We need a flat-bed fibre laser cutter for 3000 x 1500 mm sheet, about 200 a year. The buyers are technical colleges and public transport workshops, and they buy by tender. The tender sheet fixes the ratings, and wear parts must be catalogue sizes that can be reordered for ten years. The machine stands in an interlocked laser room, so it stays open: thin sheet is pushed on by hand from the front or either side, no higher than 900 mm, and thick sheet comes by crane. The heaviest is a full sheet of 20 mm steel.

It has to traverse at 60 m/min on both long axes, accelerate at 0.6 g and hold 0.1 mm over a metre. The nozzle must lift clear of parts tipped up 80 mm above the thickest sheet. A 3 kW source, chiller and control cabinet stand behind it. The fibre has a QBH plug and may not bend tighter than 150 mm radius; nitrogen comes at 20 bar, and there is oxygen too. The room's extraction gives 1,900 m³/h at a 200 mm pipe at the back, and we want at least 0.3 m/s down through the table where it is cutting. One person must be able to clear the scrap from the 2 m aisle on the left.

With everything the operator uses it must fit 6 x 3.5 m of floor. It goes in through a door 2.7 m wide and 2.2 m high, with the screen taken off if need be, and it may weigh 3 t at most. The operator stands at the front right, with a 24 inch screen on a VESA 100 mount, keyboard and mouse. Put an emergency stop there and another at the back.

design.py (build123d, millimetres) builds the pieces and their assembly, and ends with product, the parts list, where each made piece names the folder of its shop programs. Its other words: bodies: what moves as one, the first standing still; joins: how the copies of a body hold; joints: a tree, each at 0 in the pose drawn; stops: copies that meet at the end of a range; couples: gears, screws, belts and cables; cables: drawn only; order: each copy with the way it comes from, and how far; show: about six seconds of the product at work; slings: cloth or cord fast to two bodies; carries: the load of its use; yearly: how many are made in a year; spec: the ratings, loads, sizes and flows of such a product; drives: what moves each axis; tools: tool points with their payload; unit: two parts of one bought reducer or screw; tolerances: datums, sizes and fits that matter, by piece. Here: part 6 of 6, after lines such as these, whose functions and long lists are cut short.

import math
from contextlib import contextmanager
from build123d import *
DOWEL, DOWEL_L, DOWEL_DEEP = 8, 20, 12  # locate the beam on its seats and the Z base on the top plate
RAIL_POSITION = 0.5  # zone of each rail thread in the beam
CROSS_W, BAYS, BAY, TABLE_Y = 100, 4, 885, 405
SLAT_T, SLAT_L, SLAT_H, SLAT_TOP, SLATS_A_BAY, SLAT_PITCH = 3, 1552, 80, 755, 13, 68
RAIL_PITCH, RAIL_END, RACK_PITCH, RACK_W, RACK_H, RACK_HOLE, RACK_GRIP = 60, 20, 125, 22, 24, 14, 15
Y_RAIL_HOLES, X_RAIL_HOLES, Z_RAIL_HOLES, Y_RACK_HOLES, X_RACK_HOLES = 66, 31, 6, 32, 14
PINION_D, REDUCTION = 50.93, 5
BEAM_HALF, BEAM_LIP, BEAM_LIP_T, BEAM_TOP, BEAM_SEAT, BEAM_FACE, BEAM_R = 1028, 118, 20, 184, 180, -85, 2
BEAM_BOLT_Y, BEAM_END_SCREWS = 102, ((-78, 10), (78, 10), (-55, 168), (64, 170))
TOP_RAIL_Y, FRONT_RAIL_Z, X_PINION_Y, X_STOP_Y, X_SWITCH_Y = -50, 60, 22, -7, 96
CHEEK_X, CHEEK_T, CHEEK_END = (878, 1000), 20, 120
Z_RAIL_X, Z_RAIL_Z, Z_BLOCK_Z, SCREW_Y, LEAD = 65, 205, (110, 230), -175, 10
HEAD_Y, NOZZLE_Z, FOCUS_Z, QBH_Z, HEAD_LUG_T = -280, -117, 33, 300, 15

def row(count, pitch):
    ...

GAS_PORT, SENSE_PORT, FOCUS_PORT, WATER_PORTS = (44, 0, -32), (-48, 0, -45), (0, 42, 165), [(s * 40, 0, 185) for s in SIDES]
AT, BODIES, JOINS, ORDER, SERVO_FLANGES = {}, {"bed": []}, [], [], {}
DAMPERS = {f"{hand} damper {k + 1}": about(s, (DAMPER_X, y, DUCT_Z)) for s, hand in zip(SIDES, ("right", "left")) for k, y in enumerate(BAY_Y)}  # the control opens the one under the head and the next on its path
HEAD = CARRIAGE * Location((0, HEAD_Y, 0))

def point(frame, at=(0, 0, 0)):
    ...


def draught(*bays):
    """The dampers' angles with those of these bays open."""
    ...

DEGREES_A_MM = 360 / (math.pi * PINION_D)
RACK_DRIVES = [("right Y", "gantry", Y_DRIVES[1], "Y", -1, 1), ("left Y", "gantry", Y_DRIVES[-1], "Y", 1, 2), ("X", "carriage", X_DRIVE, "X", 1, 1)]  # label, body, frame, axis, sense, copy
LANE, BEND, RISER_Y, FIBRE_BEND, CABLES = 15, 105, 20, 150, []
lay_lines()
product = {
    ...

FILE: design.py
    "couples": [
        *[{"follows": label + " pinion", "drive": axis, "ratio": sense * DEGREES_A_MM, "between": [f"{axis} pinion-{n}", f"{axis} rack-{n}"], "unit": True} for label, _, _, axis, sense, n in RACK_DRIVES],
        *[{"follows": label + " rotor", "drive": label + " pinion", "ratio": REDUCTION, "between": [f"Reducer input-{k + 1}", f"Reducer output-{k + 1}"], "unit": True} for k, (label, *_) in enumerate(RACK_DRIVES)],
        {"follows": "Z screw", "drive": "Z", "ratio": -360 / LEAD, "between": ["Ball screw-1", "Ball nut-1"], "unit": True},
    ],
    "drives": [
        {"joint": "Y", "by": ["Y servo-1", "Y rotor-1"], "rated": 2680, "peak": 8000, "speed": 1000},
        {"joint": "X", "by": ["X servo-1", "X rotor-1"], "rated": 890, "peak": 2670, "speed": 1000},
        {"joint": "Z", "by": ["Z servo-1", "Z rotor-1"], "rated": 710, "peak": 2130, "speed": 500, "brake": True},
        {"joint": "focus", "by": ["Cutting head-1", "Focus cell-1"], "rated": 20, "peak": 40, "speed": 100},
        *[{"joint": name, "by": [f"Damper actuator-{k + 1}", f"Actuator hub-{k + 1}"], "rated": 2, "peak": 2, "speed": 60} for k, name in enumerate(DAMPERS)],
    ],
    "tools": [{"on": "Nozzle-1", "at": point(HEAD, (0, 0, NOZZLE_Z)), "payload_kg": 0}],
    "slings": [[f"{hand} beam bellows-1", "gantry", "carriage"] for hand in ("Right", "Left")] + [[f"{end} way bellows-{k}", "bed", "gantry"] for end in ("Front", "Rear") for k in (1, 2)],
    # Supply, all from the cabinet, which holds the breakers and fuses, through the rear sockets:
    #   220 V servo bus: right Y, left Y (7.5 A, 23 A peak) and X (5 A, 15 A peak), each from its own drive by a 4 x 2.5 mm2 lead; Z (2.8 A, 8.4 A peak) by 4 x 0.75 mm2 with a brake pair
    #   5 V, 0.2 A from each drive: its encoder, by a shielded lead
    #   24 V 6 A supply: Z brake (0.3 A, relay output, in the Z lead); focus servo (1 A, focus driver, its own lead); preamplifier (0.05 A, height controller, its own lead, and a coax to the nozzle)
    #   24 V, 0.2 A and a 0-10 V set point from the control's analogue output, by its own shielded lead: proportional valve
    #   24 V, 2 A, by the multicore to the shelf board: two Y limit switches and a home switch on each side (PNP inputs), two gas solenoids and the oil pump (relay outputs)
    #   24 V, 0.1 A, by the link lead to the board in the head cover: three X and two Z switches (PNP inputs)
    #   24 V, 0.2 A each, by eight leads from one socket: damper actuators (relay outputs, switched by the head's place)
    #   12 V, 3 A, with video and USB: monitor. Two 24 V channels: both stop buttons in series, to the safety relay that opens the drives' contactor and the laser's interlock, shuts the gas and drops the Z brake
    #   Earth, 6 mm2: from the rear terminal to the bed, from there to the slide and the gantry, and on to the carriage; each motor by the fourth core of its lead; rear plates, trays, housings, trough and head cover by serrated washers
    #   Fibre from the laser source, nowhere bent under R150; water, 2 l/min in 8 x 6 hose, through its QBH plug, then the head, and back; oxygen and nitrogen to the valves, and one hose on to the head
    #   Oil from the pump, and from three distributors, to the fourteen guide blocks, the ball nut and the three felt pinions
    "cables": CABLES,
    "order": ORDER,
    "tolerances": {
        "Beam": {"general": "ISO 2768-mK", "datums": [[0, BEAM_BOLT_Y, 0], [CHEEK_X[0], 0, DOWEL / 2], [-CHEEK_X[0], 0, DOWEL / 2]],
                 "features": [{"at": [x, y, z], "d": 6, "position": RAIL_POSITION} for x in row(X_RAIL_HOLES, RAIL_PITCH) for y, z in ((TOP_RAIL_Y, BEAM_SEAT), (BEAM_FACE, FRONT_RAIL_Z))]},
        "together": [["Top plate", "Z base"]],
    },
    "carries": [{"on": [f"Slat-{k + 1}" for k in range(BAYS * SLATS_A_BAY)], "newtons": 6940}],  # a full sheet of 20 mm steel
    "show": [
        {"move": {"Y": -1500, "X": 200, **draught(1, 2)}, "seconds": 1.5},
        {"move": {"Z": -31, "focus": -1}, "seconds": 0.4},
        {"move": {"X": 1000}, "seconds": 0.9, "steady": True},
        {"move": {"Y": -2200}, "seconds": 0.8, "steady": True},
        {"move": {"X": 200}, "seconds": 0.9, "steady": True},
        {"move": {"Y": -1500}, "seconds": 0.8, "steady": True},
        {"move": {"Z": 70, "focus": 8}, "seconds": 0.4},
        {"move": {"Y": 0, "X": 0, "Z": 0, "focus": 0, **draught(BAYS)}, "seconds": 1.5},
    ],
    "spec": {
        "grams": 2760000,
        "mates": [["Stand face-1", "VESA 100"]],
        "flows": [{"of": "nitrogen", "bar": 20, "in": point(HEAD, (*GAS_PORT[:2], GAS_PORT[2] - 2)), "out": point(HEAD, (0, 0, NOZZLE_Z + 2)), "bore": 1.5}],
    },
}
